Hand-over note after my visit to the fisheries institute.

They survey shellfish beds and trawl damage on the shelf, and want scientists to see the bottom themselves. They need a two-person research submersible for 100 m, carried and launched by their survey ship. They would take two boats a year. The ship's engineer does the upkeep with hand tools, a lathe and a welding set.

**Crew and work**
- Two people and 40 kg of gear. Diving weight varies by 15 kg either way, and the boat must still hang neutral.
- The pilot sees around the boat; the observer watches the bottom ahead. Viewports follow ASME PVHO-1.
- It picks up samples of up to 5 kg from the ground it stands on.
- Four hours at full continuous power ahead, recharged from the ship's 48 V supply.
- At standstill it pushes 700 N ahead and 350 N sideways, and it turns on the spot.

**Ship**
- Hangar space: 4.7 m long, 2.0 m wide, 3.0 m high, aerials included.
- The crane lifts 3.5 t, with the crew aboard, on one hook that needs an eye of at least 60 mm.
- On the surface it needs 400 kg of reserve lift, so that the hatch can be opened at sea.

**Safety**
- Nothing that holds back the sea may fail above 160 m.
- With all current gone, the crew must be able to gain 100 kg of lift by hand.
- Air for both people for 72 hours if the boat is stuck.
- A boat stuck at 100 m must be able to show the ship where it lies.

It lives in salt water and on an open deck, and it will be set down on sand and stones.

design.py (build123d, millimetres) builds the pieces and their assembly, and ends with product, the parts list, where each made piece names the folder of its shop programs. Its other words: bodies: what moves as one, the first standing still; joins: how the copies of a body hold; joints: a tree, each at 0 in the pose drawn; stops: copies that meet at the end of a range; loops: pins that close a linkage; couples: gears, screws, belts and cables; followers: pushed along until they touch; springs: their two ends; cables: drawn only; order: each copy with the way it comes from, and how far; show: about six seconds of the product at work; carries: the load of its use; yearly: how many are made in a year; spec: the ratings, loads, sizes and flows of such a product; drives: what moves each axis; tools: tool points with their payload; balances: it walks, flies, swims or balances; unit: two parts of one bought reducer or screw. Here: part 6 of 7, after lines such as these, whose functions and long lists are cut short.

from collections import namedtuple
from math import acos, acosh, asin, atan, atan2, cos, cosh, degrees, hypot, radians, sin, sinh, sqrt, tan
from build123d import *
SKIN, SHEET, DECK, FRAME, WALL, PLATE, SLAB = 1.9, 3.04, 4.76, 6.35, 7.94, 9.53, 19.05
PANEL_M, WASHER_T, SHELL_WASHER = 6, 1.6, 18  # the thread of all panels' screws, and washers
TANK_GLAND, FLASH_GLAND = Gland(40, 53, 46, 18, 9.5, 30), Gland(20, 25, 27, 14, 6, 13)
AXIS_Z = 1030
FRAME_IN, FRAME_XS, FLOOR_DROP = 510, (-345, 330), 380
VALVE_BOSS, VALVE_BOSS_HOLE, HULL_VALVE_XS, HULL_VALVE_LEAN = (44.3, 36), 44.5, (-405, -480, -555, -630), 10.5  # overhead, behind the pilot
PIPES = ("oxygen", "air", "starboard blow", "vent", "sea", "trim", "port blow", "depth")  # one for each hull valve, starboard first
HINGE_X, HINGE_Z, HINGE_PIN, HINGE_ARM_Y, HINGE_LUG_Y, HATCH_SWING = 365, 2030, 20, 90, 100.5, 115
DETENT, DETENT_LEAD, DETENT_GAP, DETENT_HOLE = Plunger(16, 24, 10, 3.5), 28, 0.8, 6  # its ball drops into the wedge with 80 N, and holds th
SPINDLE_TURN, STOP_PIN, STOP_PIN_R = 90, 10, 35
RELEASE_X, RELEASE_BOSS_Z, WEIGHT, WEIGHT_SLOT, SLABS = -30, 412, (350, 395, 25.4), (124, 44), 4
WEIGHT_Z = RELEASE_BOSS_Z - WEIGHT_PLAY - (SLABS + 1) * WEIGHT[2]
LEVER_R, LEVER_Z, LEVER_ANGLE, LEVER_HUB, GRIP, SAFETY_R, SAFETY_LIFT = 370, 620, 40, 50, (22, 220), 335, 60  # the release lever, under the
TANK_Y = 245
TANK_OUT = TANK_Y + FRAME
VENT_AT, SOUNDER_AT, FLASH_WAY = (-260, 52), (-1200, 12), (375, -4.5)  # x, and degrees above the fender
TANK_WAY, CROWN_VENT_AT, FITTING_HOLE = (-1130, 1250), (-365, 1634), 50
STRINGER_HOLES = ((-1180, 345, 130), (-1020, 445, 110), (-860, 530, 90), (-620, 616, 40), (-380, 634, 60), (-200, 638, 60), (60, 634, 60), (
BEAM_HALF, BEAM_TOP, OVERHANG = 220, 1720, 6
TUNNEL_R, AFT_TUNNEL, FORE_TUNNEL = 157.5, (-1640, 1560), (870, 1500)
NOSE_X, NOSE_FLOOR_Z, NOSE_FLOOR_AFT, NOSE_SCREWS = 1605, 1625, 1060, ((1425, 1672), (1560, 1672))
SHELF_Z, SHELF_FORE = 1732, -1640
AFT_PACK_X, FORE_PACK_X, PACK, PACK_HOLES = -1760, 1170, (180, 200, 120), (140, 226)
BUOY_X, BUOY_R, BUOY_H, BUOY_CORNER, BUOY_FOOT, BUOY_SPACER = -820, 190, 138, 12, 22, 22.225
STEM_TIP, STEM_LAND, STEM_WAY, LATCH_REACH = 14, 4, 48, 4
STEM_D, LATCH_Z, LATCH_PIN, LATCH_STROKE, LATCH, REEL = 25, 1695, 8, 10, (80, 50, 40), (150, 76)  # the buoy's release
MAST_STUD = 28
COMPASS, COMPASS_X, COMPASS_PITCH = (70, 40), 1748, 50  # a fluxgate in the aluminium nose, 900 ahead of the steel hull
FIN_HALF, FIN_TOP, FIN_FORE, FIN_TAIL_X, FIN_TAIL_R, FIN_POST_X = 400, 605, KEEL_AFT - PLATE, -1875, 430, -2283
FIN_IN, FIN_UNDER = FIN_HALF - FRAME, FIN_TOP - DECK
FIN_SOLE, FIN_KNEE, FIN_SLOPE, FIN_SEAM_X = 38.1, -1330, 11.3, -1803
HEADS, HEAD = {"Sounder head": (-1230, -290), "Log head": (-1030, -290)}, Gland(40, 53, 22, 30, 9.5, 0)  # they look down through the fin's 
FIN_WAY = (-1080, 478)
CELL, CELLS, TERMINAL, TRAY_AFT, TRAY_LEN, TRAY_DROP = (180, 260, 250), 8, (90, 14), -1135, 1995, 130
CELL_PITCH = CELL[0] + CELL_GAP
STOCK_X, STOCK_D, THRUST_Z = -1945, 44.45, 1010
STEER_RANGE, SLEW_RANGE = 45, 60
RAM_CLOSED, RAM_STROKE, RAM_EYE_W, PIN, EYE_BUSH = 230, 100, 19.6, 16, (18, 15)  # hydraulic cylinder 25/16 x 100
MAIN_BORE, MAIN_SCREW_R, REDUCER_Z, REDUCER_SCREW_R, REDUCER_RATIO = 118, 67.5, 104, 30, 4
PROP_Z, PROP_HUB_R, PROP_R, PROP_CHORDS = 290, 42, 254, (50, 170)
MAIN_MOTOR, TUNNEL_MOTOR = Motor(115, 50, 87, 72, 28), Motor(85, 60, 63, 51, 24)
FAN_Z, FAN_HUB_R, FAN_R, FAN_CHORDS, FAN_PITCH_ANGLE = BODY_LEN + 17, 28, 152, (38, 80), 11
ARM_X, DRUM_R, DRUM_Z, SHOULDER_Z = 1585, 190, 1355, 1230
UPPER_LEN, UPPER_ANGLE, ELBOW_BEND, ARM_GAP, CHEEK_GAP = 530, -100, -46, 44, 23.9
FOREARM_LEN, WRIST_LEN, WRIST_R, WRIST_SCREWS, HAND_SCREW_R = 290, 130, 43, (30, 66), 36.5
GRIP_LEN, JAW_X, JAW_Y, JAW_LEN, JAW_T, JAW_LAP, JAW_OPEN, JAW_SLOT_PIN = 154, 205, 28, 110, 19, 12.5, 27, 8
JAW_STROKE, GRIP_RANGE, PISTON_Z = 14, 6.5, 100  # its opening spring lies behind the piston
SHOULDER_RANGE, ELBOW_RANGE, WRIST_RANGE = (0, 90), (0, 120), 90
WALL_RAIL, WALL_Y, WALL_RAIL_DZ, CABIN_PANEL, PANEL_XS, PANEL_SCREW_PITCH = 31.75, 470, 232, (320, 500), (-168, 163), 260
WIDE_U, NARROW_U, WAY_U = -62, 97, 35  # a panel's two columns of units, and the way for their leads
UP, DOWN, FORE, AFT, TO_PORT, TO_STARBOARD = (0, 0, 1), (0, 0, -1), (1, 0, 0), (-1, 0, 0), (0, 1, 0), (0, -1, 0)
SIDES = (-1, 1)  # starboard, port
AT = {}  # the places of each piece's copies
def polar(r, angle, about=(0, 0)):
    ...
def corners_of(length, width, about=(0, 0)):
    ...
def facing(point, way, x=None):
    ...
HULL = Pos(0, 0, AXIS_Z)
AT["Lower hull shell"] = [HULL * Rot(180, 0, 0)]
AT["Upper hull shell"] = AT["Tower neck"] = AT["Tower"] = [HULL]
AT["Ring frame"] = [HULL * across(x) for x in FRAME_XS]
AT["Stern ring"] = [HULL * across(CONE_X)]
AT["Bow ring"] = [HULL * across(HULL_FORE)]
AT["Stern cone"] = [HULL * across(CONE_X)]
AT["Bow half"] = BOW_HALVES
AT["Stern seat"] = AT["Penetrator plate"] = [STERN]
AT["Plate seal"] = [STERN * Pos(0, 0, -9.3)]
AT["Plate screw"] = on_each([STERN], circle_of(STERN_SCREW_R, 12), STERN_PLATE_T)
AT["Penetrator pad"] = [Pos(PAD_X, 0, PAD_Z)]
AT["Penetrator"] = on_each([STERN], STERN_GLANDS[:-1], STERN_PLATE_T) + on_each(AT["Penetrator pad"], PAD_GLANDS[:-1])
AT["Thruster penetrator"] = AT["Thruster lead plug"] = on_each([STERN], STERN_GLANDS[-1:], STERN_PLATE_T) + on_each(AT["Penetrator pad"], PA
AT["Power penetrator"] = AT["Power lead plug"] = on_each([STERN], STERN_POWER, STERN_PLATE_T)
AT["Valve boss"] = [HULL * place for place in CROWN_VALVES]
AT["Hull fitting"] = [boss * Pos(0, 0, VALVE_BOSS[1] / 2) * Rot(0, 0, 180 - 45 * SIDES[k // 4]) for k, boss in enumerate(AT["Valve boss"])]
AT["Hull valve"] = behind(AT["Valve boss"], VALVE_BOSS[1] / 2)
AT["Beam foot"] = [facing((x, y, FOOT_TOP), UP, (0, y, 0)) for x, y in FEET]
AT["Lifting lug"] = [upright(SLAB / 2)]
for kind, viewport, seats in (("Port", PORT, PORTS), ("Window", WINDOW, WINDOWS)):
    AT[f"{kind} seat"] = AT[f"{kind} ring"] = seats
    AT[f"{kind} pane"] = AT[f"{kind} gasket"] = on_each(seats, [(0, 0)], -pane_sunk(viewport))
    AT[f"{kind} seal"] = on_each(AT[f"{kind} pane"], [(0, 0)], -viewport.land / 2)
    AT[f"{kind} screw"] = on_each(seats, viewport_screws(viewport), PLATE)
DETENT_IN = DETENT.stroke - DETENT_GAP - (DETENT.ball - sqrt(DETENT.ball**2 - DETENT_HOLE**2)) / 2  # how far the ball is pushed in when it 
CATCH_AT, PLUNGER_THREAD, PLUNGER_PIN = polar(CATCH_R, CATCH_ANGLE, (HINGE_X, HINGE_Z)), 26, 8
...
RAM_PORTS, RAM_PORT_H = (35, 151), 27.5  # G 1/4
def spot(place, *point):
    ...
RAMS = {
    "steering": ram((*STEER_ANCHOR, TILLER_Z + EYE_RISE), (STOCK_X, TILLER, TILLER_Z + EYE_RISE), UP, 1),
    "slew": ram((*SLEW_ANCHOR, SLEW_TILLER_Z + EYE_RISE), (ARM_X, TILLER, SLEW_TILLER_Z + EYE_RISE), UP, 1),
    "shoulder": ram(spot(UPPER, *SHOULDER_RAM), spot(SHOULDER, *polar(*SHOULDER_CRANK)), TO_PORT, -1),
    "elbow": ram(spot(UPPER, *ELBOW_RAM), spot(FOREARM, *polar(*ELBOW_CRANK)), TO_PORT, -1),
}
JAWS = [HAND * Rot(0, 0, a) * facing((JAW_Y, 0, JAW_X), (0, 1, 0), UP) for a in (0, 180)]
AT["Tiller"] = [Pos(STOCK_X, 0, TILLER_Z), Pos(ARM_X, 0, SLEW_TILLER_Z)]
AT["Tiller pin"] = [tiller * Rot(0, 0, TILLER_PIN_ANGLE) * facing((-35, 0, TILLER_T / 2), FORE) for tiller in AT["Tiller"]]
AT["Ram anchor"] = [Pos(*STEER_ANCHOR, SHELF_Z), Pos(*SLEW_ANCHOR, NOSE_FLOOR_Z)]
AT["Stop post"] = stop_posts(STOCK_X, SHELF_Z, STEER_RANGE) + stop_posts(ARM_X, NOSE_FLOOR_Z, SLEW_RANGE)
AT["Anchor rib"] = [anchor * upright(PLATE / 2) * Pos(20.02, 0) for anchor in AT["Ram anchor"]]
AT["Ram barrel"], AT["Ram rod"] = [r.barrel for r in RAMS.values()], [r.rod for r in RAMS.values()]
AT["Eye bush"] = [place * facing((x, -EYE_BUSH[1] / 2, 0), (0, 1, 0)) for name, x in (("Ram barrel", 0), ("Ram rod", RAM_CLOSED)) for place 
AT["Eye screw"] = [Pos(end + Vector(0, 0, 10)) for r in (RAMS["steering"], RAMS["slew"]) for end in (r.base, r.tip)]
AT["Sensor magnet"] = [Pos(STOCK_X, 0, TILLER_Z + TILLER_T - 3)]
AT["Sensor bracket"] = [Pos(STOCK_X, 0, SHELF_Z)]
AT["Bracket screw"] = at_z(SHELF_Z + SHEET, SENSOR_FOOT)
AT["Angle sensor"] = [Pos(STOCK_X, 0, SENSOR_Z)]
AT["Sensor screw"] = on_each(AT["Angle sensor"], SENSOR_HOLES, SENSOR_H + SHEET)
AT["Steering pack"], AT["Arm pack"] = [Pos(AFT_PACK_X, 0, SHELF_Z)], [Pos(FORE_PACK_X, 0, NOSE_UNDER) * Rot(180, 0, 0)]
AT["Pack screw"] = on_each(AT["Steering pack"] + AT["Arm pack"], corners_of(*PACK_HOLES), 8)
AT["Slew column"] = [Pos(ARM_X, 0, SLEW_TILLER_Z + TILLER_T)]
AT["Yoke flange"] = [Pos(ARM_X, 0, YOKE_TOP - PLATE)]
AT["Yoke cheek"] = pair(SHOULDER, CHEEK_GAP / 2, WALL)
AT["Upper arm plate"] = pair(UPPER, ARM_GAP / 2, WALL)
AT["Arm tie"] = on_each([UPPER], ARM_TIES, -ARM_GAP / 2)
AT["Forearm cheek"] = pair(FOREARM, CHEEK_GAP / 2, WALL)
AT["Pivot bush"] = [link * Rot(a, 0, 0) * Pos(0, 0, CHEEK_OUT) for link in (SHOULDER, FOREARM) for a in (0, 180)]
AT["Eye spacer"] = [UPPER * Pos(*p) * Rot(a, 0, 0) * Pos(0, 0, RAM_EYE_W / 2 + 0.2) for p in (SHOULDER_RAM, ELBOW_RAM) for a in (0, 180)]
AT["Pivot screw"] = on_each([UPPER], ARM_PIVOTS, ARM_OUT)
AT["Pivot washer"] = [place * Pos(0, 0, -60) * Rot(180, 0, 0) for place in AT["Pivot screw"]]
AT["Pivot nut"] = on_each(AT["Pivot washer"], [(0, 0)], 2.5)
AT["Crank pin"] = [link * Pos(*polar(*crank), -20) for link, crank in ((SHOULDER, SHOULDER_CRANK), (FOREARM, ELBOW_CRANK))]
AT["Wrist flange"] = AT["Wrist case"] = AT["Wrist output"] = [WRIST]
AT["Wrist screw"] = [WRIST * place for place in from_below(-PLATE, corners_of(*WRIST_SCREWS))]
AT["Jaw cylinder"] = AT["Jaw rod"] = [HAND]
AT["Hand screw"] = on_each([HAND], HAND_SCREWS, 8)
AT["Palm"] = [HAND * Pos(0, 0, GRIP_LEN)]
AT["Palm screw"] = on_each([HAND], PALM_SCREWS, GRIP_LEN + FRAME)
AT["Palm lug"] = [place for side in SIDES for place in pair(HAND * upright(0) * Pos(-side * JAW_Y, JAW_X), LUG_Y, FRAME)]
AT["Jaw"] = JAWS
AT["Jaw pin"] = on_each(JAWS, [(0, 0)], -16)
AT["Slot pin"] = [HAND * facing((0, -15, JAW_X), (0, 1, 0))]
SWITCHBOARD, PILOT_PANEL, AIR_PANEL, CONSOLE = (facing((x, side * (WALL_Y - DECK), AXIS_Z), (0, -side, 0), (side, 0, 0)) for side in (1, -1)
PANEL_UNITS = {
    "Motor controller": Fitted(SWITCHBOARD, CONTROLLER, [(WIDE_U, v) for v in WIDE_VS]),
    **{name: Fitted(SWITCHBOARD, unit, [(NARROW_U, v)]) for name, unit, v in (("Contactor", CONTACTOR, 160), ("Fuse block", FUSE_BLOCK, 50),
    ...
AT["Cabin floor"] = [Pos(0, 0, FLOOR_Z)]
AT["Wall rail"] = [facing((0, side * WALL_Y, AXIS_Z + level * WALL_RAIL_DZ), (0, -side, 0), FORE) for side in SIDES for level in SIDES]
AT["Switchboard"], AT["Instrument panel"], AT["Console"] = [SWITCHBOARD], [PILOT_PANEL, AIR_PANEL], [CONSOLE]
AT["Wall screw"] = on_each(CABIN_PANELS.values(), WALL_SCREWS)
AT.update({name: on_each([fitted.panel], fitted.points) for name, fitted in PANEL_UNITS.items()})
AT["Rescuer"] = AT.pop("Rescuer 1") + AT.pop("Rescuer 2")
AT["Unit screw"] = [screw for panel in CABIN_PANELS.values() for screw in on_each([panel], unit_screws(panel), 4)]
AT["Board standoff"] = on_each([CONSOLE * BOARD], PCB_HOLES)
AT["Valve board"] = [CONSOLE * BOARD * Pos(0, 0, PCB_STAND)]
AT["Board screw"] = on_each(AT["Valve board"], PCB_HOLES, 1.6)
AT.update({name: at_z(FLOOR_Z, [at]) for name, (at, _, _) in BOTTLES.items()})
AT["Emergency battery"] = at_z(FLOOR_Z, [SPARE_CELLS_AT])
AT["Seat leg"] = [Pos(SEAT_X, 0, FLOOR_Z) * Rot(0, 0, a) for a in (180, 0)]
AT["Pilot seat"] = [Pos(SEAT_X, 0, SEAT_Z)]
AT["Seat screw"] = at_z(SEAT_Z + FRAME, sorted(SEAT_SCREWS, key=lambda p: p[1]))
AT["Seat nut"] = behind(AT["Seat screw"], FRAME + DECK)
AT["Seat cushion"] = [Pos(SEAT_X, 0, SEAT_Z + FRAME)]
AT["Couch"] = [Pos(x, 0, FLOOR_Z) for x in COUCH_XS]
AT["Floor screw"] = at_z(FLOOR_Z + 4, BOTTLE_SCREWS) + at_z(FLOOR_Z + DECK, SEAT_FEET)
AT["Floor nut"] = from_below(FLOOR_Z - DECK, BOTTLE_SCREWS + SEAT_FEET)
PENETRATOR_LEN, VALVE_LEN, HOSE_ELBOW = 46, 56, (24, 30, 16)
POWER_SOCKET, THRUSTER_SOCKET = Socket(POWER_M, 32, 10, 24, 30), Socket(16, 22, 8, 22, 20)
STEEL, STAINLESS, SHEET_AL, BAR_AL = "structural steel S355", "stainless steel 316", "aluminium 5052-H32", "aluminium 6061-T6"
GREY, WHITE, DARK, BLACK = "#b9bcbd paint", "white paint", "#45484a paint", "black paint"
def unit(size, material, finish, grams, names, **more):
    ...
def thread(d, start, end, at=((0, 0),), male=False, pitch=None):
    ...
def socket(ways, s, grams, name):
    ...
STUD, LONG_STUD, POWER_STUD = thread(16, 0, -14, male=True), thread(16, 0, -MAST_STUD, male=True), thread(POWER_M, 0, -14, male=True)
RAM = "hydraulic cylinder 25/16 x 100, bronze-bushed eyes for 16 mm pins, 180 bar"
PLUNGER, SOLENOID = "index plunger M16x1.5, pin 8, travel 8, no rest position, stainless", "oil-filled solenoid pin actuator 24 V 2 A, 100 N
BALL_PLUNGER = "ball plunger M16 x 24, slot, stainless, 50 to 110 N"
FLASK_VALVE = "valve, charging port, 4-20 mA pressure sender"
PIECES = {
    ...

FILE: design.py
    **unit("torsion spring, wire 12, coil 80, 13 turns, wound 120 degrees to 119 N m", "stainless spring steel 301", "stainless steel", 3080, "Hatch spring"),
    **unit(PLUNGER, STAINLESS, "stainless steel", 35, "Catch body", threads=thread(16, -1, -PLUNGER_THREAD, male=True, pitch=1.5)),
    **unit(PLUNGER, "stainless pin with a pa6 knob", "black", 35, "Catch plunger"),
    **unit(BALL_PLUNGER, STAINLESS, "stainless steel", 29, "Detent body", threads=thread(DETENT.d, -DETENT.length, 0, male=True)),
    **unit(BALL_PLUNGER, "stainless steel 420", "stainless steel", 4, "Detent ball"),
    **unit("detent pin 8 x 40 with ring, stainless", "stainless steel 304", "stainless steel", 24, "Safety pin"),
    **unit("lever handle 22 x 220, M16", BAR_AL, "red paint", 230, "Lever grip", threads=STUD),
    **unit(SOLENOID, STAINLESS, BLACK, 900, "Latch case", threads=thread(PANEL_M, 0, -12, [(x - LATCH_X, y) for x, y in LATCH_SCREWS])),
    **unit(SOLENOID, STAINLESS, "stainless steel", 18, "Latch pin"),
    **unit("free-running reel with 150 m of 2.5 mm polyethylene line", "acetal (POM)", "yellow plastic", 1300, "Line reel", threads=thread(PANEL_M, 0, -10, [(0, y) for _, y in REEL_SCREWS])),
    **unit("frameless torque motor 115 x 50, bore 72, 8.2 N m, Hall sensors, wound for 48 V 2000 rpm 45 A", "laminated silicon steel and copper", "copper", 1470, "Main stator"),
    **unit("frameless torque motor 115 x 50, bore 72, 8.2 N m, Hall sensors, wound for 48 V 2000 rpm 45 A", "steel ring with neodymium magnets", "nickel", 683, "Main rotor"),
    **unit("frameless torque motor 85 x 60, bore 51, 6.2 N m, Hall sensors, wound for 48 V 900 rpm 14 A", "laminated silicon steel and copper", "copper", 1100, "Tunnel stator"),
    **unit("frameless torque motor 85 x 60, bore 51, 6.2 N m, Hall sensors, wound for 48 V 900 rpm 14 A", "steel ring with neodymium magnets", "nickel", 470, "Tunnel rotor"),
    **unit("planetary reducer 115, 4:1, 80 N m, hollow shafts", "steel", "steel", 3900, "Reducer case", threads=thread(6, REDUCER_Z, REDUCER_Z + 14, REDUCER_SCREWS)),
    **unit("planetary reducer 115, 4:1, 80 N m, hollow shafts", "steel", "steel", 90, "Reducer input"),
    **unit("planetary reducer 115, 4:1, 80 N m, hollow shafts", "steel", "steel", 280, "Reducer output"),
    **unit(RAM, STAINLESS, WHITE, 952, "Ram barrel"),
    **unit(RAM, STAINLESS, "chrome", 477, "Ram rod"),
    **unit(RAM, "bronze", "bronze", 7, "Eye bush"),
    **unit("hydraulic vane actuator 86, 180 degrees, 15 N m", BAR_AL, WHITE, 1900, "Wrist case", threads=thread(6, 0, 14, corners_of(*WRIST_SCREWS))),
    **unit("hydraulic vane actuator 86, 180 degrees, 15 N m", STAINLESS, WHITE, 1100, "Wrist output", threads=thread(6, WRIST_LEN, WRIST_LEN - 12, HAND_SCREWS)),
    **unit("hydraulic flange cylinder 25/16 x 14, spring-extended with 200 N, fork end, 180 bar", BAR_AL, WHITE, 1180, "Jaw cylinder", threads=thread(6, GRIP_LEN, GRIP_LEN - 14, PALM_SCREWS)),

    **unit("hydraulic flange cylinder 25/16 x 14, spring-extended with 200 N, fork end, 180 bar", STAINLESS, "chrome", 240, "Jaw rod"),
    **unit("subsea hydraulic power pack 48 V 300 W, 160 bar, with one 24 V directional valve and port reliefs", BAR_AL, BLACK, 9000, "Steering pack"),
    **unit("subsea hydraulic power pack 48 V 300 W, 160 bar, with port reliefs, four 24 V directional valves and a fifth that drains without current", BAR_AL, BLACK, 11000, "Arm pack"),
    **unit("hull penetrator M16 with face O-ring and moulded lead, 12 cores of 10 A or 3 coaxial, 100 bar", STAINLESS, "stainless steel", 120, "Penetrator", threads=STUD),
    **socket("3 x 130 A and 6 signals", POWER_SOCKET, 220, "Power"),
    **socket("3 x 40 A and 6 signals", THRUSTER_SOCKET, 90, "Thruster"),
    **unit("swivel hose elbow M16 with face O-ring, 250 bar", STAINLESS, "stainless steel", 130, "Trim fitting, Hull fitting", threads=STUD),
    **unit("ball valve M16 with face O-ring, 250 bar", STAINLESS, "stainless steel", 190, "Hull valve", threads=STUD),
    **unit("splash-proof breather M16", STAINLESS, WHITE, 80, "Breather", threads=STUD),
    **unit("relief valve M16 with face O-ring, 0.02 bar", STAINLESS, WHITE, 150, "Cabin relief", threads=STUD),
    **unit("relief valve M24 with face O-ring, 0.1 bar", STAINLESS, "stainless steel", 220, "Relief valve", threads=POWER_STUD),
    **unit("capped purge valve M24 with face O-ring, bore 18, 16 bar", STAINLESS, WHITE, 200, "Purge valve", threads=POWER_STUD),
    **unit("capped air charging valve G 5/8 with non-return, bulkhead M16, 300 bar", STAINLESS, "stainless steel", 190, "Air filler", threads=LONG_STUD),
    **unit("capped oxygen charging valve W 21.8 with non-return, bulkhead M16, 200 bar", "brass", "nickel", 190, "Oxygen filler", threads=LONG_STUD),
    **unit("underwater right-angle plug and socket M24, 2 x 130 A and 4 signals", "rubber CR", "black rubber", 380, "Pod plug", threads=POWER_STUD),
    **unit("underwater right-angle plug and socket M24, 3 x 130 A and 6 signals", "rubber CR", "white plastic", 520, "Main plug", threads=POWER_STUD),
    **unit("underwater right-angle plug and socket M16, 3 x 40 A and 6 signals", "rubber CR", "white plastic", 110, "Thruster plug", threads=STUD),
    **unit("oil compensator M16 with face O-ring, 40 ml, 0.3 bar", "acetal (POM)", "white plastic", 90, "Compensator", threads=STUD),
    **unit("sealed Hall angle sensor 24 V, 4-20 mA", "acetal (POM)", "black plastic", 70, "Angle sensor", threads=thread(5, SENSOR_H, SENSOR_H - 10, SENSOR_HOLES)),
    **unit("VHF whip aerial, pressure-proof", "glass laminate", DARK, 900, "Aerial", threads=LONG_STUD),
    **unit("radio beacon aerial, pressure-proof", "glass laminate", DARK, 300, "Call aerial", threads=LONG_STUD),
    **unit("acoustic pinger 24 V 2 W", BAR_AL, WHITE, 350, "Pinger", threads=LONG_STUD),
    **unit("xenon flashing beacon 24 V 10 W", BAR_AL, WHITE, 3200, "Beacon", threads=LONG_STUD),
    **unit("underwater telephone transducer", "rubber CR", DARK, 450, "Telephone transducer", threads=LONG_STUD),
    **unit("ballast tank vent valve 50 mm, air-operated", "bronze", BLACK, 700, "Vent valve"),
    **unit("side-looking sonar transducer", "rubber CR", "black rubber", 600, "Side transducer"),
    **unit("echo sounder transceiver 24 V 5 W, pressure-proof", BAR_AL, WHITE, 900, "Echo sounder"),
    **unit("Doppler speed log transceiver 24 V 3 W, pressure-proof", BAR_AL, WHITE, 1000, "Log"),
    **unit("through-hull echo sounder transducer M40, 200 kHz", "acetal (POM)", "black plastic", 260, "Sounder head", threads=thread(HEAD.d, 0, -HEAD.thread, male=True, pitch=1.5)),
    **unit("through-hull Doppler log transducer M40, 1 MHz", "acetal (POM)", "black plastic", 260, "Log head", threads=thread(HEAD.d, 0, -HEAD.thread, male=True, pitch=1.5)),
    **unit("locknut M40 x 1.5, nylon", "PA6", "black plastic", 14, "Head nut", threads=thread(HEAD.d, 0, HEAD.nut, pitch=1.5)),
    **unit("fluxgate compass 24 V 1 W, pressure-proof", "acetal (POM)", "black plastic", 260, "Compass", threads=thread(PANEL_M, 0, -10, [(0, y) for _, y in COMPASS_SCREWS])),
    **unit("underwater survey camera 24 V 20 W with foot", BAR_AL, WHITE, 11000, "Camera"),
    **unit("underwater floodlamp 24 V 150 W with foot", BAR_AL, WHITE, 3500, "Lamp"),
    **unit("underwater flash 24 V 30 W with foot", BAR_AL, WHITE, 7000, "Flash"),
    **unit(f"air flask 17 l, 200 bar, with {FLASK_VALVE}, reducer to 20 bar and flange", "steel", BLACK, 24000, "Air flask"),
    **unit(f"oxygen flask 20 l, 200 bar, with {FLASK_VALVE}, reducer to 15 bar, flow limiter and flange", "steel", WHITE, 30000, "Oxygen flask"),
    **unit("rigid PVC buoyancy block 104 x 720 x 370, 200 kg/m3, for 190 m", "PVC", "yellow plastic", 5540, "Fin float"),
    **unit("rigid PVC buoyancy block 104 x 480 x 370, 200 kg/m3, for 190 m", "PVC", "yellow plastic", 3690, "Tail float"),
    **unit("rigid PVC buoyancy block 265 x 490 x 370, 200 kg/m3, for 190 m", "PVC", "dark grey plastic", 9600, "Keel float"),
    **unit("rigid PVC buoyancy block 335 x 490 x 370, 200 kg/m3, for 190 m", "PVC", "dark grey plastic", 12150, "Fore float"),
    **unit("rigid PVC buoyancy disc 360 x 136, 200 kg/m3, for 190 m", "PVC", "yellow plastic", 2740, "Buoy float"),
    **unit("zinc anode 90 x 28 x 18", "zinc", "zinc", 290, "Anode"),
    **unit("lead-acid gel battery 6 V 200 Ah", "PP", "black plastic", 30000, "Cell"),
    **unit("bolt-down fuse 58 V 100 A in its holder, ignition-protected", "bakelite", "black plastic", 250, "Pod fuse"),
    **unit("catalytic hydrogen recombiner", STAINLESS, "stainless steel", 400, "Recombiner"),
    **unit("hydrogen and water sensor 24 V, ignition-protected", "ABS", "black plastic", 150, "Pod sensor"),
    **unit("brushless motor controller 48 V, current limit set up to 130 A", BAR_AL, BLACK, 1400, "Motor controller"),
    **unit("main contactor 48 V 200 A, 24 V coil", "bakelite", "black plastic", 900, "Contactor"),
    **unit("fuse block 48 V, 2 x 100 A, 63 A and 5 x 20 A, with isolator, shunt and charging socket", "bakelite", "black plastic", 600, "Fuse block"),
    **unit("DC converter 48 V to 24 V, 600 W, with fused outputs", BAR_AL, "aluminium", 900, "Converter"),
    **unit("emergency stop station, 2 NC", "PC", "yellow plastic", 250, "Stop button"),
    **unit("three-axis joystick with arm switches, 24 V", "ABS", "black plastic", 700, "Joystick"),
    **unit("Bourdon depth gauge 160 m with sea-pressure port and lamp 24 V 1 W", BAR_AL, BLACK, 1500, "Gauge panel"),
    **unit("battery monitor 48 V for a shunt, volts, amperes and charge left, with four alarm inputs", "ABS", "black plastic", 350, "Battery meter"),
    **unit("three-channel pressure indicator 0-250 bar for 4-20 mA senders, with low alarms, 24 V 2 W", "ABS", "black plastic", 350, "Flask gauges"),
    **unit("closed-circuit oxygen self-rescuer, 90 minutes at rest, in its wall case", STAINLESS, "orange paint", 2200, "Rescuer"),
    **unit("monitor for sonar, sounder, log, compass, camera and steering angle, 24 V 25 W", BAR_AL, BLACK, 1900, "Monitor"),
    **unit("VHF radio and underwater telephone, 24 V, 2 W listening", BAR_AL, BLACK, 1200, "Radio"),
    **unit("oxygen flow regulator with two inlets, gauge, flow meter and bypass", "brass", "nickel", 1500, "Oxygen regulator"),
    **unit("oxygen, carbon dioxide and cabin pressure monitor 24 V 1 W", "ABS", "black plastic", 450, "Air monitor"),
    **unit("changeover switch 24 V with six breakers and a guarded push button", BAR_AL, "red paint", 600, "Emergency switch"),
    **unit("alkaline battery pack 24 V 126 Ah", "PP", "black plastic", 18000, "Emergency battery"),
    **unit("switch panel: one centre-off reversing switch 10 A, two 48 V and three 24 V breakers", BAR_AL, BLACK, 650, "Switch panel"),
    **unit("blow and vent valve block, 20 bar", "brass", "brass", 2600, "Blow valves"),
    **unit("carbon dioxide scrubber with 8 kg of soda lime and fan 24 V 10 W", STAINLESS, "stainless steel", 12000, "Scrubber"),
    **unit("sealed drum of 20 kg of soda lime, with foot", "PP", "white plastic", 21500, "Spare lime"),
    **unit("reversing trim water pump 24 V 100 W, with holding valves and a 12 bar relief", "bronze", "bronze", 6000, "Trim pump"),
    **unit("fire extinguisher 2 kg with foot", "steel", "red paint", 4000, "Extinguisher"),
    **unit("oxygen bottle 5 l, 200 bar, with valve, contents gauge, reducer to 15 bar and foot", "steel", WHITE, 9000, "Reserve oxygen"),
    **unit("seat cushion 240 x 360", "foam", "black foam", 300, "Seat cushion"),
    **unit("couch cushion 240 x 400", "foam", "black foam", 250, "Couch"),
}


def of(*names):
    """Copies by name: all of a piece, or those numbered, as in "Tiller 2" and "Cell 1-8"."""
    copies = []
    for entry in ", ".join(names).split(", "):
        name, _, numbers = entry.rpartition(" ")
        if numbers[0].isdigit():
            first, _, last = numbers.partition("-")
            copies += [f"{name}-{k}" for k in range(int(first), int(last or first) + 1)]
        else:
            copies += [f"{entry}-{k + 1}" for k in range(len(AT[entry]))]
    return copies


def place_of(copy):
    name, _, number = copy.rpartition("-")
    return AT[name][int(number) - 1]


def xyz(point):
    return [round(c, 4) for c in Vector(point)]


# ---------------------------------------------------------------- Bodies and joints

BODIES = {
    "hull": [],
    "steering": of("Motor sleeve, Duct skin, Duct liner, Duct nose, Duct lug, Duct stay, Grille, Grille screw, Grille nut, Upper stock, Lower stock, Stock collar, Sleeve screw, Tiller 1, Tiller pin 1, Eye screw 2, Sensor magnet",
                   "Motor housing, Motor nose, Bearing housing, Main stator, Reducer case, Main seal ring, Main shaft seal, Housing screw, Reducer screw, Large outer ring, Small outer ring 1-2, Main plug, Compensator 1"),
    "main rotor": of("Rotor shaft, Main rotor, Reducer input, Rotor key, Small inner ring 1-2"),
    "propeller": of("Propeller shaft, Propeller hub, Propeller blade, Propeller pin, Reducer output, Shaft key, Large inner ring"),
    "aft tunnel": of("Thruster shaft 1, Thruster hub 1, Thruster blade 1-4, Thruster pin 1, Tunnel rotor 1, Small inner ring 3-5"),
    "fore tunnel": of("Thruster shaft 2, Thruster hub 2, Thruster blade 5-8, Thruster pin 2, Tunnel rotor 2, Small inner ring 6-8"),
    "slew": of("Slew column, Yoke flange, Yoke cheek, Tiller 2, Tiller pin 2, Eye screw 4, Pivot bush 1-2, Crank pin 1"),
    "shoulder": of("Upper arm plate, Arm tie, Pivot screw, Pivot washer, Pivot nut, Eye spacer"),
    "elbow": of("Forearm cheek, Pivot bush 3-4, Crank pin 2, Wrist flange, Wrist case, Wrist screw"),
    "wrist": of("Wrist output, Jaw cylinder, Hand screw, Palm, Palm screw, Palm lug, Jaw pin"),
    "grip": of("Jaw rod, Slot pin"),
    "first jaw": of("Jaw 1"),
    "second jaw": of("Jaw 2"),
    "hatch": of("Lid ring, Lid dish, Lid handle, Spindle boss 1, Stop pin 1-2, Hinge arm, Arm bar, Valve boss 9-10, Hull valve 9-10, Breather, Cabin relief"),
    "catch": of("Catch plunger"),
    "dog": of("Dog spindle, Hatch dog, Dog claw, Detent claw, Handwheel half, Detent body, Dog screw, Dog nut, Spindle handle 1, Spindle seal 1, Thrust washer 1"),
    "detent": of("Detent ball"),
    "release": of("Release spindle, Release bar, Spindle handle 2, Spindle seal 2, Thrust washer 2, Release lever, Lever pin, Lever grip"),
    "safety pin": of("Safety pin"),
    "weight": of("Weight slab, Weight cap"),
    "latch": of("Latch pin"),
    "buoy": of("Buoy stem, Buoy base, Buoy spacer, Buoy float, Buoy shell, Buoy bolt"),
    **{f"{name} {part}": of(f"Ram {part} {k + 1}, Eye bush {k + first}") for k, name in enumerate(RAMS) for part, first in (("barrel", 1), ("rod", 5))},
}


def joint(name, on, place, span=None, kind="hinge", **more):
    """Along or about the z axis of place; it moves the body of the same name."""
    return {"name": name, "type": kind, "on": on, "moves": name, "at": xyz(place.position), "axis": xyz(Plane(place).z_dir), **({"range": list(span)} if span else {}), **more}


CATCH_OUT = round(HINGE_LUG_Y - HINGE_ARM_Y - PLATE, 2)  # the plunger rides on the hinge arm until its hole comes round
RAM_BASES = {"steering": "hull", "slew": "hull", "shoulder": "shoulder", "elbow": "shoulder"}
RAM_TIPS = {"steering": "steering", "slew": "slew", "shoulder": "slew", "elbow": "elbow"}

JOINTS = [
    joint("steering", "hull", Pos(STOCK_X, 0, THRUST_Z), (-STEER_RANGE, STEER_RANGE)),
    joint("propeller", "steering", MOTOR * Pos(0, 0, PROP_Z)),
    joint("main rotor", "steering", MOTOR * Pos(0, 0, MAIN_MOTOR.z)),
    joint("aft tunnel", "hull", FANS[0] * Pos(0, 0, FAN_Z)),
    joint("fore tunnel", "hull", FANS[1] * Pos(0, 0, FAN_Z)),
    joint("slew", "hull", Pos(ARM_X, 0, DRUM_Z), (-SLEW_RANGE, SLEW_RANGE)),
    joint("shoulder", "slew", SHOULDER, SHOULDER_RANGE),
    joint("elbow", "shoulder", FOREARM, ELBOW_RANGE),
    joint("wrist", "elbow", HAND, (-WRIST_RANGE, WRIST_RANGE)),
    joint("grip", "wrist", HAND * Pos(0, 0, JAW_X), (-GRIP_RANGE, GRIP_RANGE), "slide"),
    joint("first jaw", "wrist", JAWS[0]),
    joint("second jaw", "wrist", JAWS[1]),
    joint("hatch", "hull", facing((HINGE_X, 0, HINGE_Z), TO_PORT), (0, HATCH_SWING), after={"dog": SPINDLE_TURN}),
    joint("dog", "hatch", facing(SPINDLES[0].position, DOWN), (0, SPINDLE_TURN), holds_by=["Detent ball-1", "Dog wedge-1"]),
    joint("detent", "dog", AT["Detent ball"][0], (round(DETENT_IN - DETENT.stroke, 2), round(DETENT_IN, 2)), "slide"),
    joint("catch", "hull", AT["Catch body"][0], (CATCH_OUT - PLUNGER_PIN, CATCH_OUT), "slide", after={"dog": SPINDLE_TURN, "hatch": HATCH_SWING}),
    joint("safety pin", "hull", AT["Safety pin"][0], (0, SAFETY_LIFT), "slide", comes_out=True),
    joint("release", "hull", SPINDLES[1], (0, SPINDLE_TURN), after={"safety pin": SAFETY_LIFT}, holds_by=["Spindle seal-2", "Spindle boss-2"]),
    joint("weight", "hull", facing((RELEASE_X, 0, WEIGHT_Z), DOWN), (0, 250), "slide", after={"release": SPINDLE_TURN}, comes_out=True, holds_by=["Weight slab-1", "Release bar-1"]),
    joint("latch", "hull", AT["Latch pin"][0], (0, LATCH_STROKE), "slide"),
    joint("buoy", "hull", AT["Buoy stem"][0], (0, 120), "slide", after={"latch": LATCH_STROKE}, comes_out=True, holds_by="load"),
]
for name, r in RAMS.items():
    JOINTS.append(joint(f"{name} barrel", RAM_BASES[name], facing(r.base, r.axis)))
    JOINTS.append(joint(f"{name} rod", f"{name} barrel", facing(r.tip, r.tip - r.base), (round(-r.out, 2), round(RAM_STROKE - r.out, 2)), "slide"))
LOOPS = [{"between": [f"{name} rod", RAM_TIPS[name]], "at": xyz(r.tip), "axis": list(r.axis)} for name, r in RAMS.items()]
LOOPS += [{"between": [name, "grip"], "type": "slot", "at": xyz(spot(HAND, 0, 0, JAW_X)), "axis": xyz(Plane(jaw).z_dir), "along": xyz(Plane(jaw).y_dir)} for name, jaw in zip(("first jaw", "second jaw"), JAWS)]


def drive(name, parts, rated, peak, speed, **more):
    return {"joint": name, "by": of(parts), "rated": rated, "peak": peak, "speed": speed, **more}


# Port reliefs give the rams 4.6 kN each way (160 bar on the rod side, 95 on the other), and the jaws 330 N at their pads (80 bar against their spring).
# A ram's rated torque is its least over the range, and the peak its greatest. Posts stop steering and slew; shoulder and elbow end with their rams' strokes, 5 degrees past each range.
# The jaws' valve drains without current, and their spring then opens them.
# At 433 rpm the main propeller takes 30 N m and pushes 790 N at the bollard; at 800 rpm each tunnel's takes 5 to 6 N m and pushes 200 N.
DRIVES = [
    drive("propeller", "Main stator, Main rotor", 31, 80, 2600),
    drive("aft tunnel", "Tunnel stator 1, Tunnel rotor 1", 6.2, 16, 4800),
    drive("fore tunnel", "Tunnel stator 2, Tunnel rotor 2", 6.2, 16, 4800),
    drive("steering", "Ram barrel 1, Ram rod 1", 165, 250, 12, brake=True),
    drive("slew", "Ram barrel 2, Ram rod 2", 100, 250, 10, brake=True),
    drive("shoulder", "Ram barrel 3, Ram rod 3", 195, 300, 10, brake=True),
    drive("elbow", "Ram barrel 4, Ram rod 4", 125, 250, 15, brake=True),
    drive("wrist", "Wrist case, Wrist output", 15, 19, 30, brake=True),
    drive("grip", "Jaw cylinder, Jaw rod", 1850, 2030, 7),
    drive("latch", "Latch case, Latch pin", 100, 100, 100),
]


# ---------------------------------------------------------------- Joins


def join(how, *pairs):
    """Each pair reads "these > those": the first copies are shared out in turn among the second."""
    joins = []
    for pair in pairs:
        these, those = (of(names) for names in pair.split(" > "))
        count = max(len(these), len(those))
        joins += [[these[k * len(these) // count], those[k * len(those) // count], how] for k in range(count)]
    return joins


JOINS = [
    # Full-penetration arc welds on the pressure hull, the pods and the trim tank, fillets elsewhere.
    # The welder grinds each such edge to a 60 degree V with a 2 mm root face, and gouges the root from behind where he can reach it; the edges are drawn square
    *join("weld", "Upper hull shell > Lower hull shell", "Ring frame, Stern ring, Bow ring > Lower hull shell", "Ring frame, Stern ring, Bow ring > Upper hull shell", "Cabin floor > Ring frame", "Wall rail > Ring frame 1", "Wall rail > Ring frame 2",
          "Stern cone > Stern ring", "Stern seat > Stern cone", "Bow half > Bow ring", "Bow half 1 > Bow half 2", "Window seat > Bow half", "Spindle boss 2 > Lower hull shell",
          "Tower neck, Penetrator pad, Valve boss 1-8, Beam foot, Lifting lug > Upper hull shell", "Tower, Lifting lug > Tower neck", "Port seat, Coaming, Lifting lug > Tower", "Dog wedge, Hinge lug > Coaming", "Lug bar > Hinge lug",
          "Aft tank wall, Fore tank wall > Upper hull shell", "Aft tank wall > Stern cone", "Keel wall > Lower hull shell", "Keel wall > Stern cone", "Aft tank wall > Keel wall",
          "Cross beam 1 > Keel wall", "Cross beam 2 > Keel wall", "Keel plate > Keel wall", "Stringer > Upper hull shell", "Stringer > Stern cone", "Fender > Stringer", "Shell tab 1-12 > Stringer", "Tail stringer > Keel wall", "Shell tab 13-14 > Tail stringer",
          "Seam tab 1-7, Seam tab 27-28 > Keel wall 1", "Seam tab 14-20, Seam tab 29-30 > Keel wall 2", "Seam tab 8-11, Seam tab 21-24 > Aft tank wall", "Seam tab 12-13, Seam tab 25-26 > Fore tank wall"),
    # Seal welds close the side tanks at the ends of their walls and fenders
    *join("weld", "Aft tank wall, Fore tank wall > Tower neck", "Fore tank wall, Keel wall, Fender > Bow ring", "Fender > Aft tank wall", "Fender > Keel wall"),
    *join("weld", "Lid dish > Lid ring", "Spindle boss 1, Valve boss 9-10, Lid handle, Hinge arm > Lid dish", "Arm bar > Hinge arm", "Weight slab > Weight slab 2-4, Weight cap",
          "Hatch dog > Dog spindle", "Dog claw, Detent claw, Handwheel half > Hatch dog", "Handwheel half 1 > Handwheel half 2"),
    *join("weld", "Pod head > Pod tube", "Pod flange > Pod tube", "Pod boss > Pod tube", "Pod skid > Pod tube", "Pod saddle > Pod tube", "Skid gusset > Pod tube", "Skid gusset > Pod skid", "Pod band > Pod tube", "Pod stud > Pod tube", "Tray rail > Pod tube", "Flash bracket > Pod tube 1"),
    *join("weld", "Upper stock, Lower stock, Duct stay > Motor sleeve", "Duct lug 2 > Lower stock", "Stock collar, Duct lug 1 > Upper stock", "Duct nose 1 > Duct nose 2", "Duct lug > Duct nose", "Duct stay > Duct nose", "Duct skin > Duct nose", "Duct liner > Duct nose", "Duct liner > Duct skin"),
    # TIG welds on aluminium and stainless steel
    *join("weld", "Beam bulkhead > Aft frame", "Steering shelf > Aft frame", "Tunnel 1 > Aft frame", "Trim head > Trim tank", "Trim head > Aft frame", "Aft deck > Aft frame", "Aft belly > Aft frame", "Beam post > Aft belly, Aft deck", "Guard rail > Aft belly",
          "Beam pillar 1-2 > Aft frame", "Beam pillar 3-4 > Aft frame", "Beam pillar 1-4, Panel tab 1-2, Grab rail, Buoy foot > Aft deck", "Sloped tab 1-2 > Aft belly", "Ram anchor 1, Anchor rib 1, Stop post 1-2 > Steering shelf", "Anchor rib > Ram anchor", "Trim boss > Trim tank", "Spider > Tunnel",
          "Grab loop 1-4 > Starboard beam tail, Port beam tail", "Loop doubler > Starboard beam tail, Port beam tail"),
    *join("weld", "Tunnel 2 > Fore frame", "Nose floor > Fore frame", "Nose bulkhead > Fore frame", "Fore deck > Fore frame", "Fore belly > Fore frame", "Beam pillar 5-6 > Fore frame", "Beam pillar 7-8 > Fore frame",
          "Drum, Ram anchor 2, Anchor rib 2, Stop post 3-4 > Nose floor", "Drum floor > Drum", "Beam pillar 5-8, Grab loop 5-6 > Fore deck"),
    *join("weld", "Fin frame, Flask cradle, Fin bulkhead, Fin skid, Fin post > Fin bottom", "Fin bulkhead > Fin frame", "Fin frame, Fin post, Fin gusset, Deck strip > Fin deck", "Corner strip > Fin frame", "Beam boss > Fin bulkhead",
          "Panel tab 3-6 > Fin deck", "Sloped tab 3-6 > Fin bottom"),
    *join("weld", "Propeller blade > Propeller hub", "Thruster blade > Thruster hub", "Slew column, Yoke cheek > Yoke flange", "Arm tie 1 > Upper arm plate", "Arm tie 2 > Upper arm plate", "Forearm cheek > Wrist flange", "Palm lug > Palm"),
    *join("press", "Stop pin > Spindle boss", "Spindle handle > Dog spindle, Release spindle", "Release bar, Lever pin > Release spindle", "Tiller pin > Upper stock, Slew column", "Propeller pin > Propeller shaft", "Thruster pin > Thruster shaft",
          "Pivot bush > Yoke cheek, Forearm cheek", "Crank pin > Yoke cheek, Forearm cheek", "Jaw pin > Palm lug", "Slot pin > Jaw rod", "Eye bush > Ram barrel, Ram rod",
          "Small inner ring 1-2 > Rotor shaft", "Small inner ring 3-8 > Thruster shaft", "Large inner ring > Propeller shaft", "Main shaft seal > Bearing housing", "Thruster shaft seal > Thruster housing",
          "Grommet > Fin panel, Filler panel, Fore deck, Aft belly", "Tunnel grommet > Tunnel", "Small grommet > Fin deck, Fin deck, Fore panel", "Slot liner > Aft belly, Fore belly", "Air collar > Air flask", "Oxygen collar > Oxygen flask"),
    *join("press", "Cover nut > Aft frame", "Light nut > Fore frame 1", "Anode nut > Fin frame", "Flask nut > Flask cradle 2", "Bush nut, Sounder nut > Fin deck", "Tail lid nut > Aft deck", "Nose lid nut > Fore deck",
          "Grille nut > Duct skin", "Floor nut > Cabin floor", "Seat nut > Seat leg", "Rail nut > Tray rail", "Tray nut > Cell tray"),
    # Retaining compound in the motors, polyurethane adhesive elsewhere
    *join("glue", "Main stator > Motor housing", "Main rotor > Rotor shaft", "Tunnel stator > Thruster housing", "Tunnel rotor > Thruster shaft",
          "Small outer ring 2 > Motor housing", "Small outer ring 4-5, Small outer ring 7-8 > Thruster housing", "Sensor magnet > Upper stock", "Seat cushion > Pilot seat",
          "Hatch seal > Coaming", "Fin float, Tail float > Fin bottom", "Keel float > Keel wall 1", "Keel float > Keel wall 2", "Fore float > Cross beam 2", "Fore float > Keel wall", "Buoy float > Buoy base"),
    # The shells' screws are bedded in it too
    *join("glue", "Tail fender > Tail shell", "Vent valve 1-2 > Starboard upper shell, Port upper shell", "Vent valve 3-4 > Aft tank wall", "Side transducer > Starboard upper shell, Port upper shell"),
    *join("glue", *[f"{name} > {name.replace('seal', 'shell')}" for name in RIM_SEALS]),
    *join("glue", "Cell pad 1-7, Cell pad 14-20 > Cell tray", "Cell pad 8-13, Cell pad 21-26 > Cell strap"),
    *join("rests", "Couch > Cabin floor"),
]



LEAD, RED_LEAD, WHITE_LEAD, HOSE = "black rubber", "red plastic", "white plastic", "dark grey plastic"
POWER_LEADS, TUNNEL_LEADS = ("main motor", "port pod", "starboard pod"), ("aft tunnel", "fore tunnel")


def cable(d, finish, *points):
    """Points are (x, y, z) on the hull, or (body, point)."""
    stops = [p if isinstance(tuple(p)[0], str) else ("hull", p) for p in points]
    spots = [Vector(p) for _, p in stops]
    legs = [(b - a).normalized() for a, b in zip(spots, spots[1:])]
    return {"d": d, "finish": finish, "through": [[body, xyz(p), xyz((a + b).normalized())] for (body, _), p, a, b in zip(stops, spots, legs[:1] + legs, legs + legs[-1:])]}


def at(copy, x=0, y=0, z=0):
    return spot(place_of(copy), x, y, z)


def penetrator(k):
    """By number, or by the name of a motor's or a pod's lead."""
    for name, leads in (("Power", POWER_LEADS), ("Thruster", TUNNEL_LEADS)):
        if k in leads:
            return f"{name} penetrator-{leads.index(k) + 1}"
    return f"Penetrator-{k}"


def outside(k, reach=8):
    return at(penetrator(k), z=PENETRATOR_LEN), at(penetrator(k), z=PENETRATOR_LEN + reach)


def inside(k):
    return [at(penetrator(k), z=z) for z in (-14, -44, -80)]


def plug_end(copy, d, length, _):
    return at(copy, d + 36, 0, length - d / 2), at(copy, d + 6, 0, length - d / 2)


def over_cone(pipe):
    """From a hull valve's elbow, aft under the beam and down the stern cone."""
    k = PIPES.index(pipe)
    side, lane = SIDES[k // 4], k % 4
    y = side * (112 + 9 * lane)
    return *plug_end(f"Hull fitting-{k + 1}", *HOSE_ELBOW)[::-1], (-730, side * (160 - 9 * lane), 1640), (-930, y, 1575), (-1030, y, 1420), (-1120, y, 1320)

def up_into_beam(k, y):
    return *outside(k), (HARNESS_X + 12, y, AXIS_Z + 165), (HARNESS_X + 4, y, floor_z(BEAM_TAIL, HARNESS_X) - 10)


def to_shelf(y, dx, dy):
    x, way = SHELF_WAY
    return (-1470, y, 1345), (AFT_TUNNEL[0], y, 1373), (-1800, way + dy + 20, 1450), (x + dx, way + dy, 1620), (x + dx, way + dy, SHELF_Z + 20)


def down_into_fin(k, y):
    return *outside(k), (-1365, y, AXIS_Z - 170), (-1270, y, 740), (-1160, y, 640), (-1120, y, 560)


def round_stern(pipe):
    """From a hull valve, past the stern plate and down into the fin."""
    y = -110 - 12 * PIPES.index(pipe)
    return *over_cone(pipe), (-1260, y, 1250), (-1345, y - 30, AXIS_Z + 60), (-1345, y - 20, AXIS_Z - 130), (-1230, y, 720), (-1160, y + 40, 630), (-1150, 60, 540)


def through_wall(side, dx, dz):
    x, z = TANK_WAY
    return (x + dx, side * (TANK_Y - 25), z + dz), *[(x + dx, side * (TANK_OUT + reach), z + dz) for reach in (TANK_GLAND.height / 2, TANK_GLAND.height + 10)]


def into_tank(k, side, dx, dz):
    z = TANK_WAY[1] + dz
    return *outside(k), (-1360, side * 130, z - 90), (-1240, side * 150, z - 10), *through_wall(side, dx, dz)


def hose_into_tank(pipe, side, dx, dz):
    return *over_cone(pipe)[:-1], (-1110, side * 160, 1300), *through_wall(side, dx, dz)


def pilot_hose(side):
    """The vent valves' hose has a branch to each side."""
    return *over_cone("vent")[:-1], *([(-1100, 0, 1352)] if side > 0 else []), (-1110, side * 160, 1300)


def down_panel(panel, v):
    """From over a panel down the way between its columns, to height v."""
    top = CABIN_PANEL[1] / 2
    return spot(panel, WAY_U, top + 35, 40), spot(panel, WAY_U, top - 15, 30), spot(panel, WAY_U, v, 30)


def into_unit(name, k=1, dv=0):
    """From that way into a unit's end."""
    panel, unit, points = PANEL_UNITS[name]
    u, v = points[k - 1]
    return spot(panel, WAY_U, v + dv, 30), spot(panel, u + unit.length / 2 * (1 if u < WAY_U else -1), v + dv, 30)


def to_unit(name, k=1, dv=0):
    panel, _, points = PANEL_UNITS[name]
    return *down_panel(panel, points[k - 1][1] + dv + 20), *into_unit(name, k, dv)


def from_unit(name, k=1, dv=0):
    return to_unit(name, k, dv)[::-1]


def link(d, finish, one, other):
    """Between two units on one panel, each as (name, copy, height on it)."""
    return cable(d, finish, *into_unit(*one)[::-1], *into_unit(*other))


def to_board(x, y):
    return *down_panel(CONSOLE, 20), at("Valve board-1", x, y, 60), at("Valve board-1", x, y, 3)


def at_frame(k, side, lane=0):
    """Where the leads along a wall pass ring frame k."""
    return FRAME_XS[k] + PLATE / 2, *polar(FRAME_IN - 22, 90 - side * (56 - lane), (0, AXIS_Z))


def from_stern(k, side, lane=0):
    return *inside(k), (-900, side * 290, 1170 + 4 * lane), (-700, side * 425, 1220 + 6 * lane), (-470, side * 432, 1250 + 6 * lane), at_frame(0, side, lane)


def from_bow(k, side, lane=0):
    return *inside(k), (400, side * 210, 1460), at_frame(1, side, lane + 8)


def from_valve(pipe):
    k = PIPES.index(pipe)
    return *[at(f"Hull valve-{k + 1}", z=VALVE_LEN + reach) for reach in (0, 25)], (HULL_VALVE_XS[k % 4] / 2 - 190, SIDES[k // 4] * 200, 1450 - 10 * (k % 4))


def along_wall(side, lane=0):
    """Over the gap between a wall's two panels."""
    return 0, side * 420, 1335 + 6 * lane


def overhead(k, side, lane=0):
    """From this side to the other, under ring frame k."""
    x = FRAME_XS[k] + PLATE / 2 + SIDES[k] * 5 * lane
    return [(x, *polar(FRAME_IN - 22, 90 - side * a, (0, AXIS_Z))) for a in range(48, -49, -24)]


def into_tunnel(k):
    return *[at(f"Tunnel-{k}", TUNNEL_R + reach, 0, TUNNEL_WAY) for reach in (30, 8)], *plug_end(f"Thruster plug-{k}", *TUNNEL_PLUG)


def ram_port(name, k):
    return [(f"{name} barrel", spot(RAMS[name].barrel, RAM_PORTS[k], 0, RAM_PORT_H + out)) for out in (22, 0)]


def arm_hose(side, lane, *rest):
    """From the arm's valves, out under the beam, in a slack bight to the shoulder and over its pivot; side 1 is starboard. rest: (x, y) on the upper arm, or (body, point)."""
    x, z = HOSE_WAY[0], side * (ARM_OUT + 26 + 9 * lane)
    bight = (FORE_PACK_X - 50, NOSE_UNDER - PACK[2]), (FORE_PACK_X - 60, 1440), (x + 20, 1335), (x + 5, 1265), (1130, 1085), (1310, 1015), (1440, 1075), (1495, 1200)
    on_arm = [p if isinstance(p[0], str) else ("shoulder", spot(UPPER, *p, z)) for p in ((-40, -45), (-25, 8), *rest)]
    return cable(8, HOSE, *[(u, -z, v) for u, v in bight], *on_arm)


def down_arm(side, lane):
    """Crosses the elbow on its axis, and so keeps its length."""
    out = side * (ARM_OUT + 70 + 9 * lane)
    return (90, 10), (400, -10), ("shoulder", spot(UPPER, UPPER_LEN, 0, out)), ("elbow", spot(FOREARM, 130, 10 * lane - 5, side * (ARM_OUT + 16 + 9 * lane)))


def battery(k):
    """The links between a pod's cells, and the two leads to its plug: the positive one by way of the fuse. The sensor's goes with them."""
    post = lambda cell, side, up=0, along=0: at(f"Cell-{CELLS * (k - 1) + cell}", side * TERMINAL[0], along, CELL[2] + TERMINAL[1] + up)
    links = [cable(11, LEAD, post(n, (-1) ** n), post(n, (-1) ** n, 14, -CELL_PITCH / 2), post(n + 1, (-1) ** n)) for n in range(1, CELLS)]
    plug = at(f"Pod plug-{k}", z=-60), at(f"Pod plug-{k}", z=-14)
    fuse = lambda x: [at(f"Pod fuse-{k}", x, 0, POD_UNITS["Pod fuse"][0].height + up) for up in (60, 0)]
    sensor = [at(f"Pod sensor-{k}", z=POD_UNITS["Pod sensor"][0].height + up) for up in (0, 60)]
    return [*links, cable(5, LEAD, *sensor, *plug), cable(11, RED_LEAD, post(1, 1), post(1, 1, 14, 60), post(1, 0.7, -10, 170), *fuse(30)), cable(11, RED_LEAD, *fuse(-30)[::-1], *plug), cable(11, LEAD, post(CELLS, 1), post(CELLS, 0.5, 14, 90), post(1, 0.2, 14), post(1, 0.1, 0, 400), *plug)]


def pod_lead(k, gland):
    side, (x, z) = SIDES[k - 1], FIN_WAY
    return cable(22, LEAD, *down_into_fin(gland, side * 36), (x, side * 140, z + 12), (x, side * (FIN_HALF - 50), z), (x, side * (FIN_HALF + 40), z), *plug_end(f"Pod plug-{k}", *POD_PLUG))


def fin_lead(name, k, gland):
    (x, y), way = FIN_UNITS[name][0], FIN_DECK_WAYS[k]
    return cable(6, LEAD, *down_into_fin(gland, -70 + 55 * k), (-1220, -120, 520 + 10 * k), (-1380, -222, 535 + 10 * k), (way[0] + 55, -240, 545), (*way, FIN_UNDER - 15), (*way, FIN_TOP + 8), (x, y + FIN_UNITS[name][1].width / 2, FIN_TOP + 24))


def head_lead(name, head, k):
    """From a transducer in the fin's bottom, up past the flasks' ends, to its box on the deck."""
    (x, y), way, (hx, hy), lane = FIN_UNITS[name][0], FIN_DECK_WAYS[k], HEADS[head], 17 - FIN_IN
    top = FIN_SOLE + HEAD.thread
    return cable(6, LEAD, (hx, hy, top), (hx, hy, top + 30), (hx - 40, lane + 8, 160), (hx - 80, lane, 300), (hx - 130, lane + 5, 480), (way[0] + 55, -275, 548), (*way, FIN_UNDER - 15), (*way, FIN_TOP + 8), (x + 12, y + FIN_UNITS[name][1].width / 2, FIN_TOP + 24))


def into_flask(flask, angle):
    """Into its valve, from so many degrees aft of dead ahead, by way of the top."""
    return [at(flask, *polar(r, -angle), 135) for r in (60, 20)]


def from_filler(name):
    return [at(f"{name}-1", z=-MAST_STUD - reach) for reach in (0, 35)]


def over_fore_tunnel(k, y):
    return *outside(k, 4), (540, y, 1698), (FORE_TUNNEL[0], y, 1690)


# 48 V, 100 A (200 A peak): two pods of eight 6 V blocks, each with a 100 A fuse; 25 mm2 cores, power penetrators, fuse block, main contactor, branch fuses.
#   Main motor, 45 A, with Hall sensors: 63 A fuse, controller 1 limited to 130 A, 16 mm2 cores and six for the sensors, power penetrator and plugs for 130 A.
#   Aft and fore tunnel, 14 A: 20 A fuses, controllers 2 and 3 limited to 37 A, 4 mm2 cores and six for the Hall sensors, thruster penetrators and plugs for 40 A.
#   The five power leads are threaded from the motor's or the pod's end, straight plug first.
#   Battery meter: the fuse block's shunt, and each pod's hydrogen and water sensor, by the signal cores of its lead.
#   Steering pack and arm pack, 7 A: 20 A fuses, their breakers in the switch panel, penetrators 2 and 13.
#   The cells are charged at the fuse block with the hatch open, while the deck's blower drives 3 m3/h through each pod, in at one purge valve and out at the other.
# 24 V, 25 A: converter, on a 20 A fuse ahead of the contactor.
#   Stop button, first contact: from the converter to the contactor's coil, so that it cuts the three thrusters and both packs.
#   Second contact: to the valve board and the trim switch, so that it also stops the pump and opens the jaws.
#   Valve coils, 1 A each: valve board, penetrators 4 (3 cores) and 16 (10 cores); its inputs are the joystick's switches. Trim pump, 5 A: the switch panel's centre-off reversing switch.
#   Camera, lamp, flash: their breakers in the switch panel, penetrators 17, 14 and 9.
#   Monitor: echo sounder and log, penetrators 7 and 6; side transducers, 3 and 10; angle sensor, 11; compass, 15; the camera's video.
# 24 V emergency rail, 28 W: the emergency switch takes it from the converter, or from the cabin's own battery, which lasts 108 hours, and 80 when cold.
#   Scrubber, air monitor, gauge lamp; flask gauges, with the three senders on penetrator 12; radio and telephone, with aerials and transducer on penetrator 1; pinger and beacon, 8; the buoy's latch, by its push button, 5.
# Air, by hand and without current: flasks with their reducers, hull valve, blow valves, and a hose into each side tank; a pilot hose opens the vent valves, and the sea comes in below.
# Oxygen: flask in the fin with its reducer, hull valve, regulator; the reserve bottle in the cabin feeds the regulator's second inlet. The flasks are charged at the fillers.
# Depth gauge: from the sea by its own hull valve. Trim water: sea inlet, hull valve, pump, hull valve, trim tank.
# The lid's two hull valves open the cabin to the breather, which equalises it before the hatch is opened, and to the relief valve.
CABLES = [
    *battery(1), *battery(2), pod_lead(1, "starboard pod"), pod_lead(2, "port pod"), fin_lead("Echo sounder", 0, 7), fin_lead("Log", 1, 6), head_lead("Echo sounder", "Sounder head", 0), head_lead("Log", "Log head", 1),
    cable(22, LEAD, *up_into_beam("main motor", 10), (-1412, 10, 1320), (-1480, 10, 1346), (AFT_TUNNEL[0], 10, 1373), (-1770, 0, 1425), (-1835, 0, 1450), (*THRUSTER_WAY, 1398), (-1830, 0, 1310), (-1680, 0, 1240), *[("steering", p) for p in plug_end("Main plug-1", *MAIN_PLUG)]),
    cable(13, LEAD, *up_into_beam("aft tunnel", -30), (-1440, -110, 1365), *into_tunnel(1)),
    cable(12, LEAD, *up_into_beam(2, 60), *to_shelf(-40, 14, 8), (AFT_PACK_X - 50, -150, SHELF_Z + 80), (AFT_PACK_X - 30, -PACK[1] / 2, SHELF_Z + 90)),
    cable(5, LEAD, *up_into_beam(4, 80), *to_shelf(-25, 2, 19), (AFT_PACK_X - 60, -135, SHELF_Z + 55), (AFT_PACK_X - 45, -PACK[1] / 2, SHELF_Z + 60)),
    cable(5, LEAD, *up_into_beam(11, -60), *to_shelf(-60, 14, -12), (-1885, -90, SENSOR_Z + 10), (STOCK_X + 19, 0, SENSOR_Z + 15)),
    *[cable(5, LEAD, *up_into_beam(8 if name in ("Pinger", "Beacon") else 1, -68 - 6 * k), *to_shelf(-68 - 6 * k, -8, 6 * k - 14), (-1930, -140 + 6 * k, 1890), at(f"{name}-1", z=-MAST_STUD - 45), at(f"{name}-1", z=-MAST_STUD)) for k, name in enumerate(MAST)],
    cable(6, LEAD, *outside(5), (-1360, 110, 1120), (-1260, 95, 1260), (-1120, 95, 1330), (-1030, 95, 1425), (-930, 100, 1575), (-800, 85, 1660), at("Latch case-1", 30, LATCH[1] / 2, -20)),
    cable(2.5, "yellow plastic", at("Line reel-1", REEL[1] / 2, 0, -45), (BUOY_X - STEM_TIP / 2, 0, LATCH_Z - LINE_DROP)),
    *[cable(8, HOSE, (AFT_PACK_X - PACK[0] / 2, -80 + 30 * k, SHELF_Z + 105), (-1990, -80 + 30 * k, SHELF_Z + 110), (RAMS["steering"].base.X + RAM_PORTS[k] + 30, -45, SHELF_Z + 70), *ram_port("steering", k)) for k in (0, 1)],
    cable(10, HOSE, *over_cone("trim"), *plug_end("Trim fitting-1", *HOSE_ELBOW)),
    cable(10, HOSE, *over_cone("sea"), (-1230, 150, 1220), (-1290, 190, 1150)),  # ends open under the waterline
    *[cable(8, HOSE, *round_stern(pipe), (place_of(flask).position.X + 30, 290, 510), *into_flask(flask, 90)) for pipe, flask in zip(("air", "air", "oxygen"), of("Air flask, Oxygen flask"))],
    *[cable(5, LEAD, *down_into_fin(12, 90), (place_of(flask).position.X - 90, 260, 520), *into_flask(flask, 135)) for flask in of("Air flask, Oxygen flask")],
    cable(8, HOSE, *from_filler("Air filler"), (-1025, 330, 420), *into_flask("Air flask-1", 15)), cable(8, HOSE, *into_flask("Air flask-1", 190)[::-1], (-1225, 335, 255), *into_flask("Air flask-2", -10)),
    cable(8, HOSE, *from_filler("Oxygen filler"), (-1280, 320, 540), (-1450, 335, 450), *into_flask("Oxygen flask-1", 30)),
    *[lead for k, side, air, sound in ((1, -1, "starboard blow", 10), (2, 1, "port blow", 3)) for lead in (
        cable(8, HOSE, *hose_into_tank(air, side, 7, 6), (-1000, side * 330, 1350), (-760, side * 310, 1550), (-520, side * 300, 1610)),  # ends open in the tank's crown
        cable(6, HOSE, *pilot_hose(side), *through_wall(side, 6, -7), (-1000, side * 345, 1330), (-760, side * 345, 1520), at(f"Vent valve-{k}", z=-50), at(f"Vent valve-{k}", z=-28)),
        cable(6, HOSE, *pilot_hose(side), *[(x, side * 233, z) for x, z in ((-1060, 1315), (-1000, 1365), (-700, 1600), (CROWN_VENT_AT[0] - 100, CROWN_VENT_AT[1]))], (CROWN_VENT_AT[0] - 42, side * (TANK_Y - 5), CROWN_VENT_AT[1])),
        cable(6, LEAD, *into_tank(sound, side, -7, -7), at(f"Side transducer-{k}", z=-60), at(f"Side transducer-{k}", z=-28)))],
    cable(13, LEAD, *outside("fore tunnel", 4), (480, -45, 1698), (620, -130, 1675), *into_tunnel(2)),
    cable(12, LEAD, *over_fore_tunnel(13, 60), (1010, 60, 1650), (1045, 60, 1580), (FORE_PACK_X - PACK[0] / 2, 60, 1555)),
    cable(8, LEAD, *over_fore_tunnel(16, 30), (1010, 30, 1650), (1045, 30, 1580), (FORE_PACK_X - PACK[0] / 2, 30, 1555)),
    cable(5, LEAD, *over_fore_tunnel(15, 100), (1200, 150, 1695), (1620, 150, 1695), *[at("Compass-1", 0, COMPASS[0] / 2 + reach, -20) for reach in (35, 0)]),
    cable(10, WHITE_LEAD, *outside(17, 4), (560, -90, 1698), (CAMERA_WAY[0] - 90, CAMERA_WAY[1], 1690), (CAMERA_WAY[0] - 22, CAMERA_WAY[1], 1692), (*CAMERA_WAY, BEAM_TOP - 2), (CAMERA_WAY[0] + 26, CAMERA_WAY[1], 1746), (990, -170, 1756), (1120, -280, 1790), at("Camera-1", -62, 100, 76)),
    cable(8, WHITE_LEAD, *over_fore_tunnel(14, -40), (1020, -100, 1630), (LAMP_WAY[0], -BEAM_HALF + 30, LAMP_WAY[1]), (LAMP_WAY[0], -BEAM_HALF - 20, LAMP_WAY[1]), at("Lamp-1", 0, 100, 58), at("Lamp-1", 0, 70, 62)),
    cable(12, WHITE_LEAD, *into_tank(9, -1, -5, 6), (-900, -500, 1090), (-600, -625, 1060), (60, -636, 1070), *[(STRINGER_HOLES[-1][0] + dx, -STRINGER_HOLES[-1][1], AXIS_Z - 1.2 * dx) for dx in (-25, 20)], (335, -600, 985), *[spot(HULL * on_skin(*FLASH_WAY, -1), 0, 0, z) for z in (-32, -FLASH_GLAND.thread, FLASH_GLAND.height, FLASH_GLAND.height + 14)], at("Flash-1", 0, 390, 70), at("Flash-1", 0, 312, 76)),
    *[cable(8, HOSE, (FORE_PACK_X + PACK[0] / 2, -70 + 24 * k, 1540), (SLEW_WAY[0] - 5, SLEW_WAY[1] + 18 * k - 9, 1575), (SLEW_WAY[0], SLEW_WAY[1] + 18 * k - 9, NOSE_FLOOR_Z + 15), *ram_port("slew", k)) for k in (0, 1)],
    *[arm_hose(1, 2 + k, (130 - 90 * k, 55), ("shoulder", spot(UPPER, 235 - 115 * k, 100, ARM_OUT + 8)), *ram_port("shoulder", k)) for k in (0, 1)],
    *[arm_hose(-1, 2 + k, (60, 5), (170 + 90 * k, -70), ("shoulder", spot(UPPER, 265 + 115 * k, -120, -ARM_OUT)), *ram_port("elbow", k)) for k in (0, 1)],
    *[arm_hose(1, k, *down_arm(1, k), ("elbow", spot(WRIST, -12 + 24 * k, WRIST_R + 22, 5)), ("elbow", spot(WRIST, -12 + 24 * k, WRIST_R - 2, 35))) for k in (0, 1)],
    *[arm_hose(-1, k, *down_arm(-1, k), *[("elbow", spot(WRIST, 10 * k - 5, -y, z)) for y, z in ((70, 0), (135, 70 + 40 * k))], *[("wrist", spot(HAND, 0, -y, z + 105 * k)) for y, z in ((125, 5), (65, 22), (30, 22))]) for k in (0, 1)],
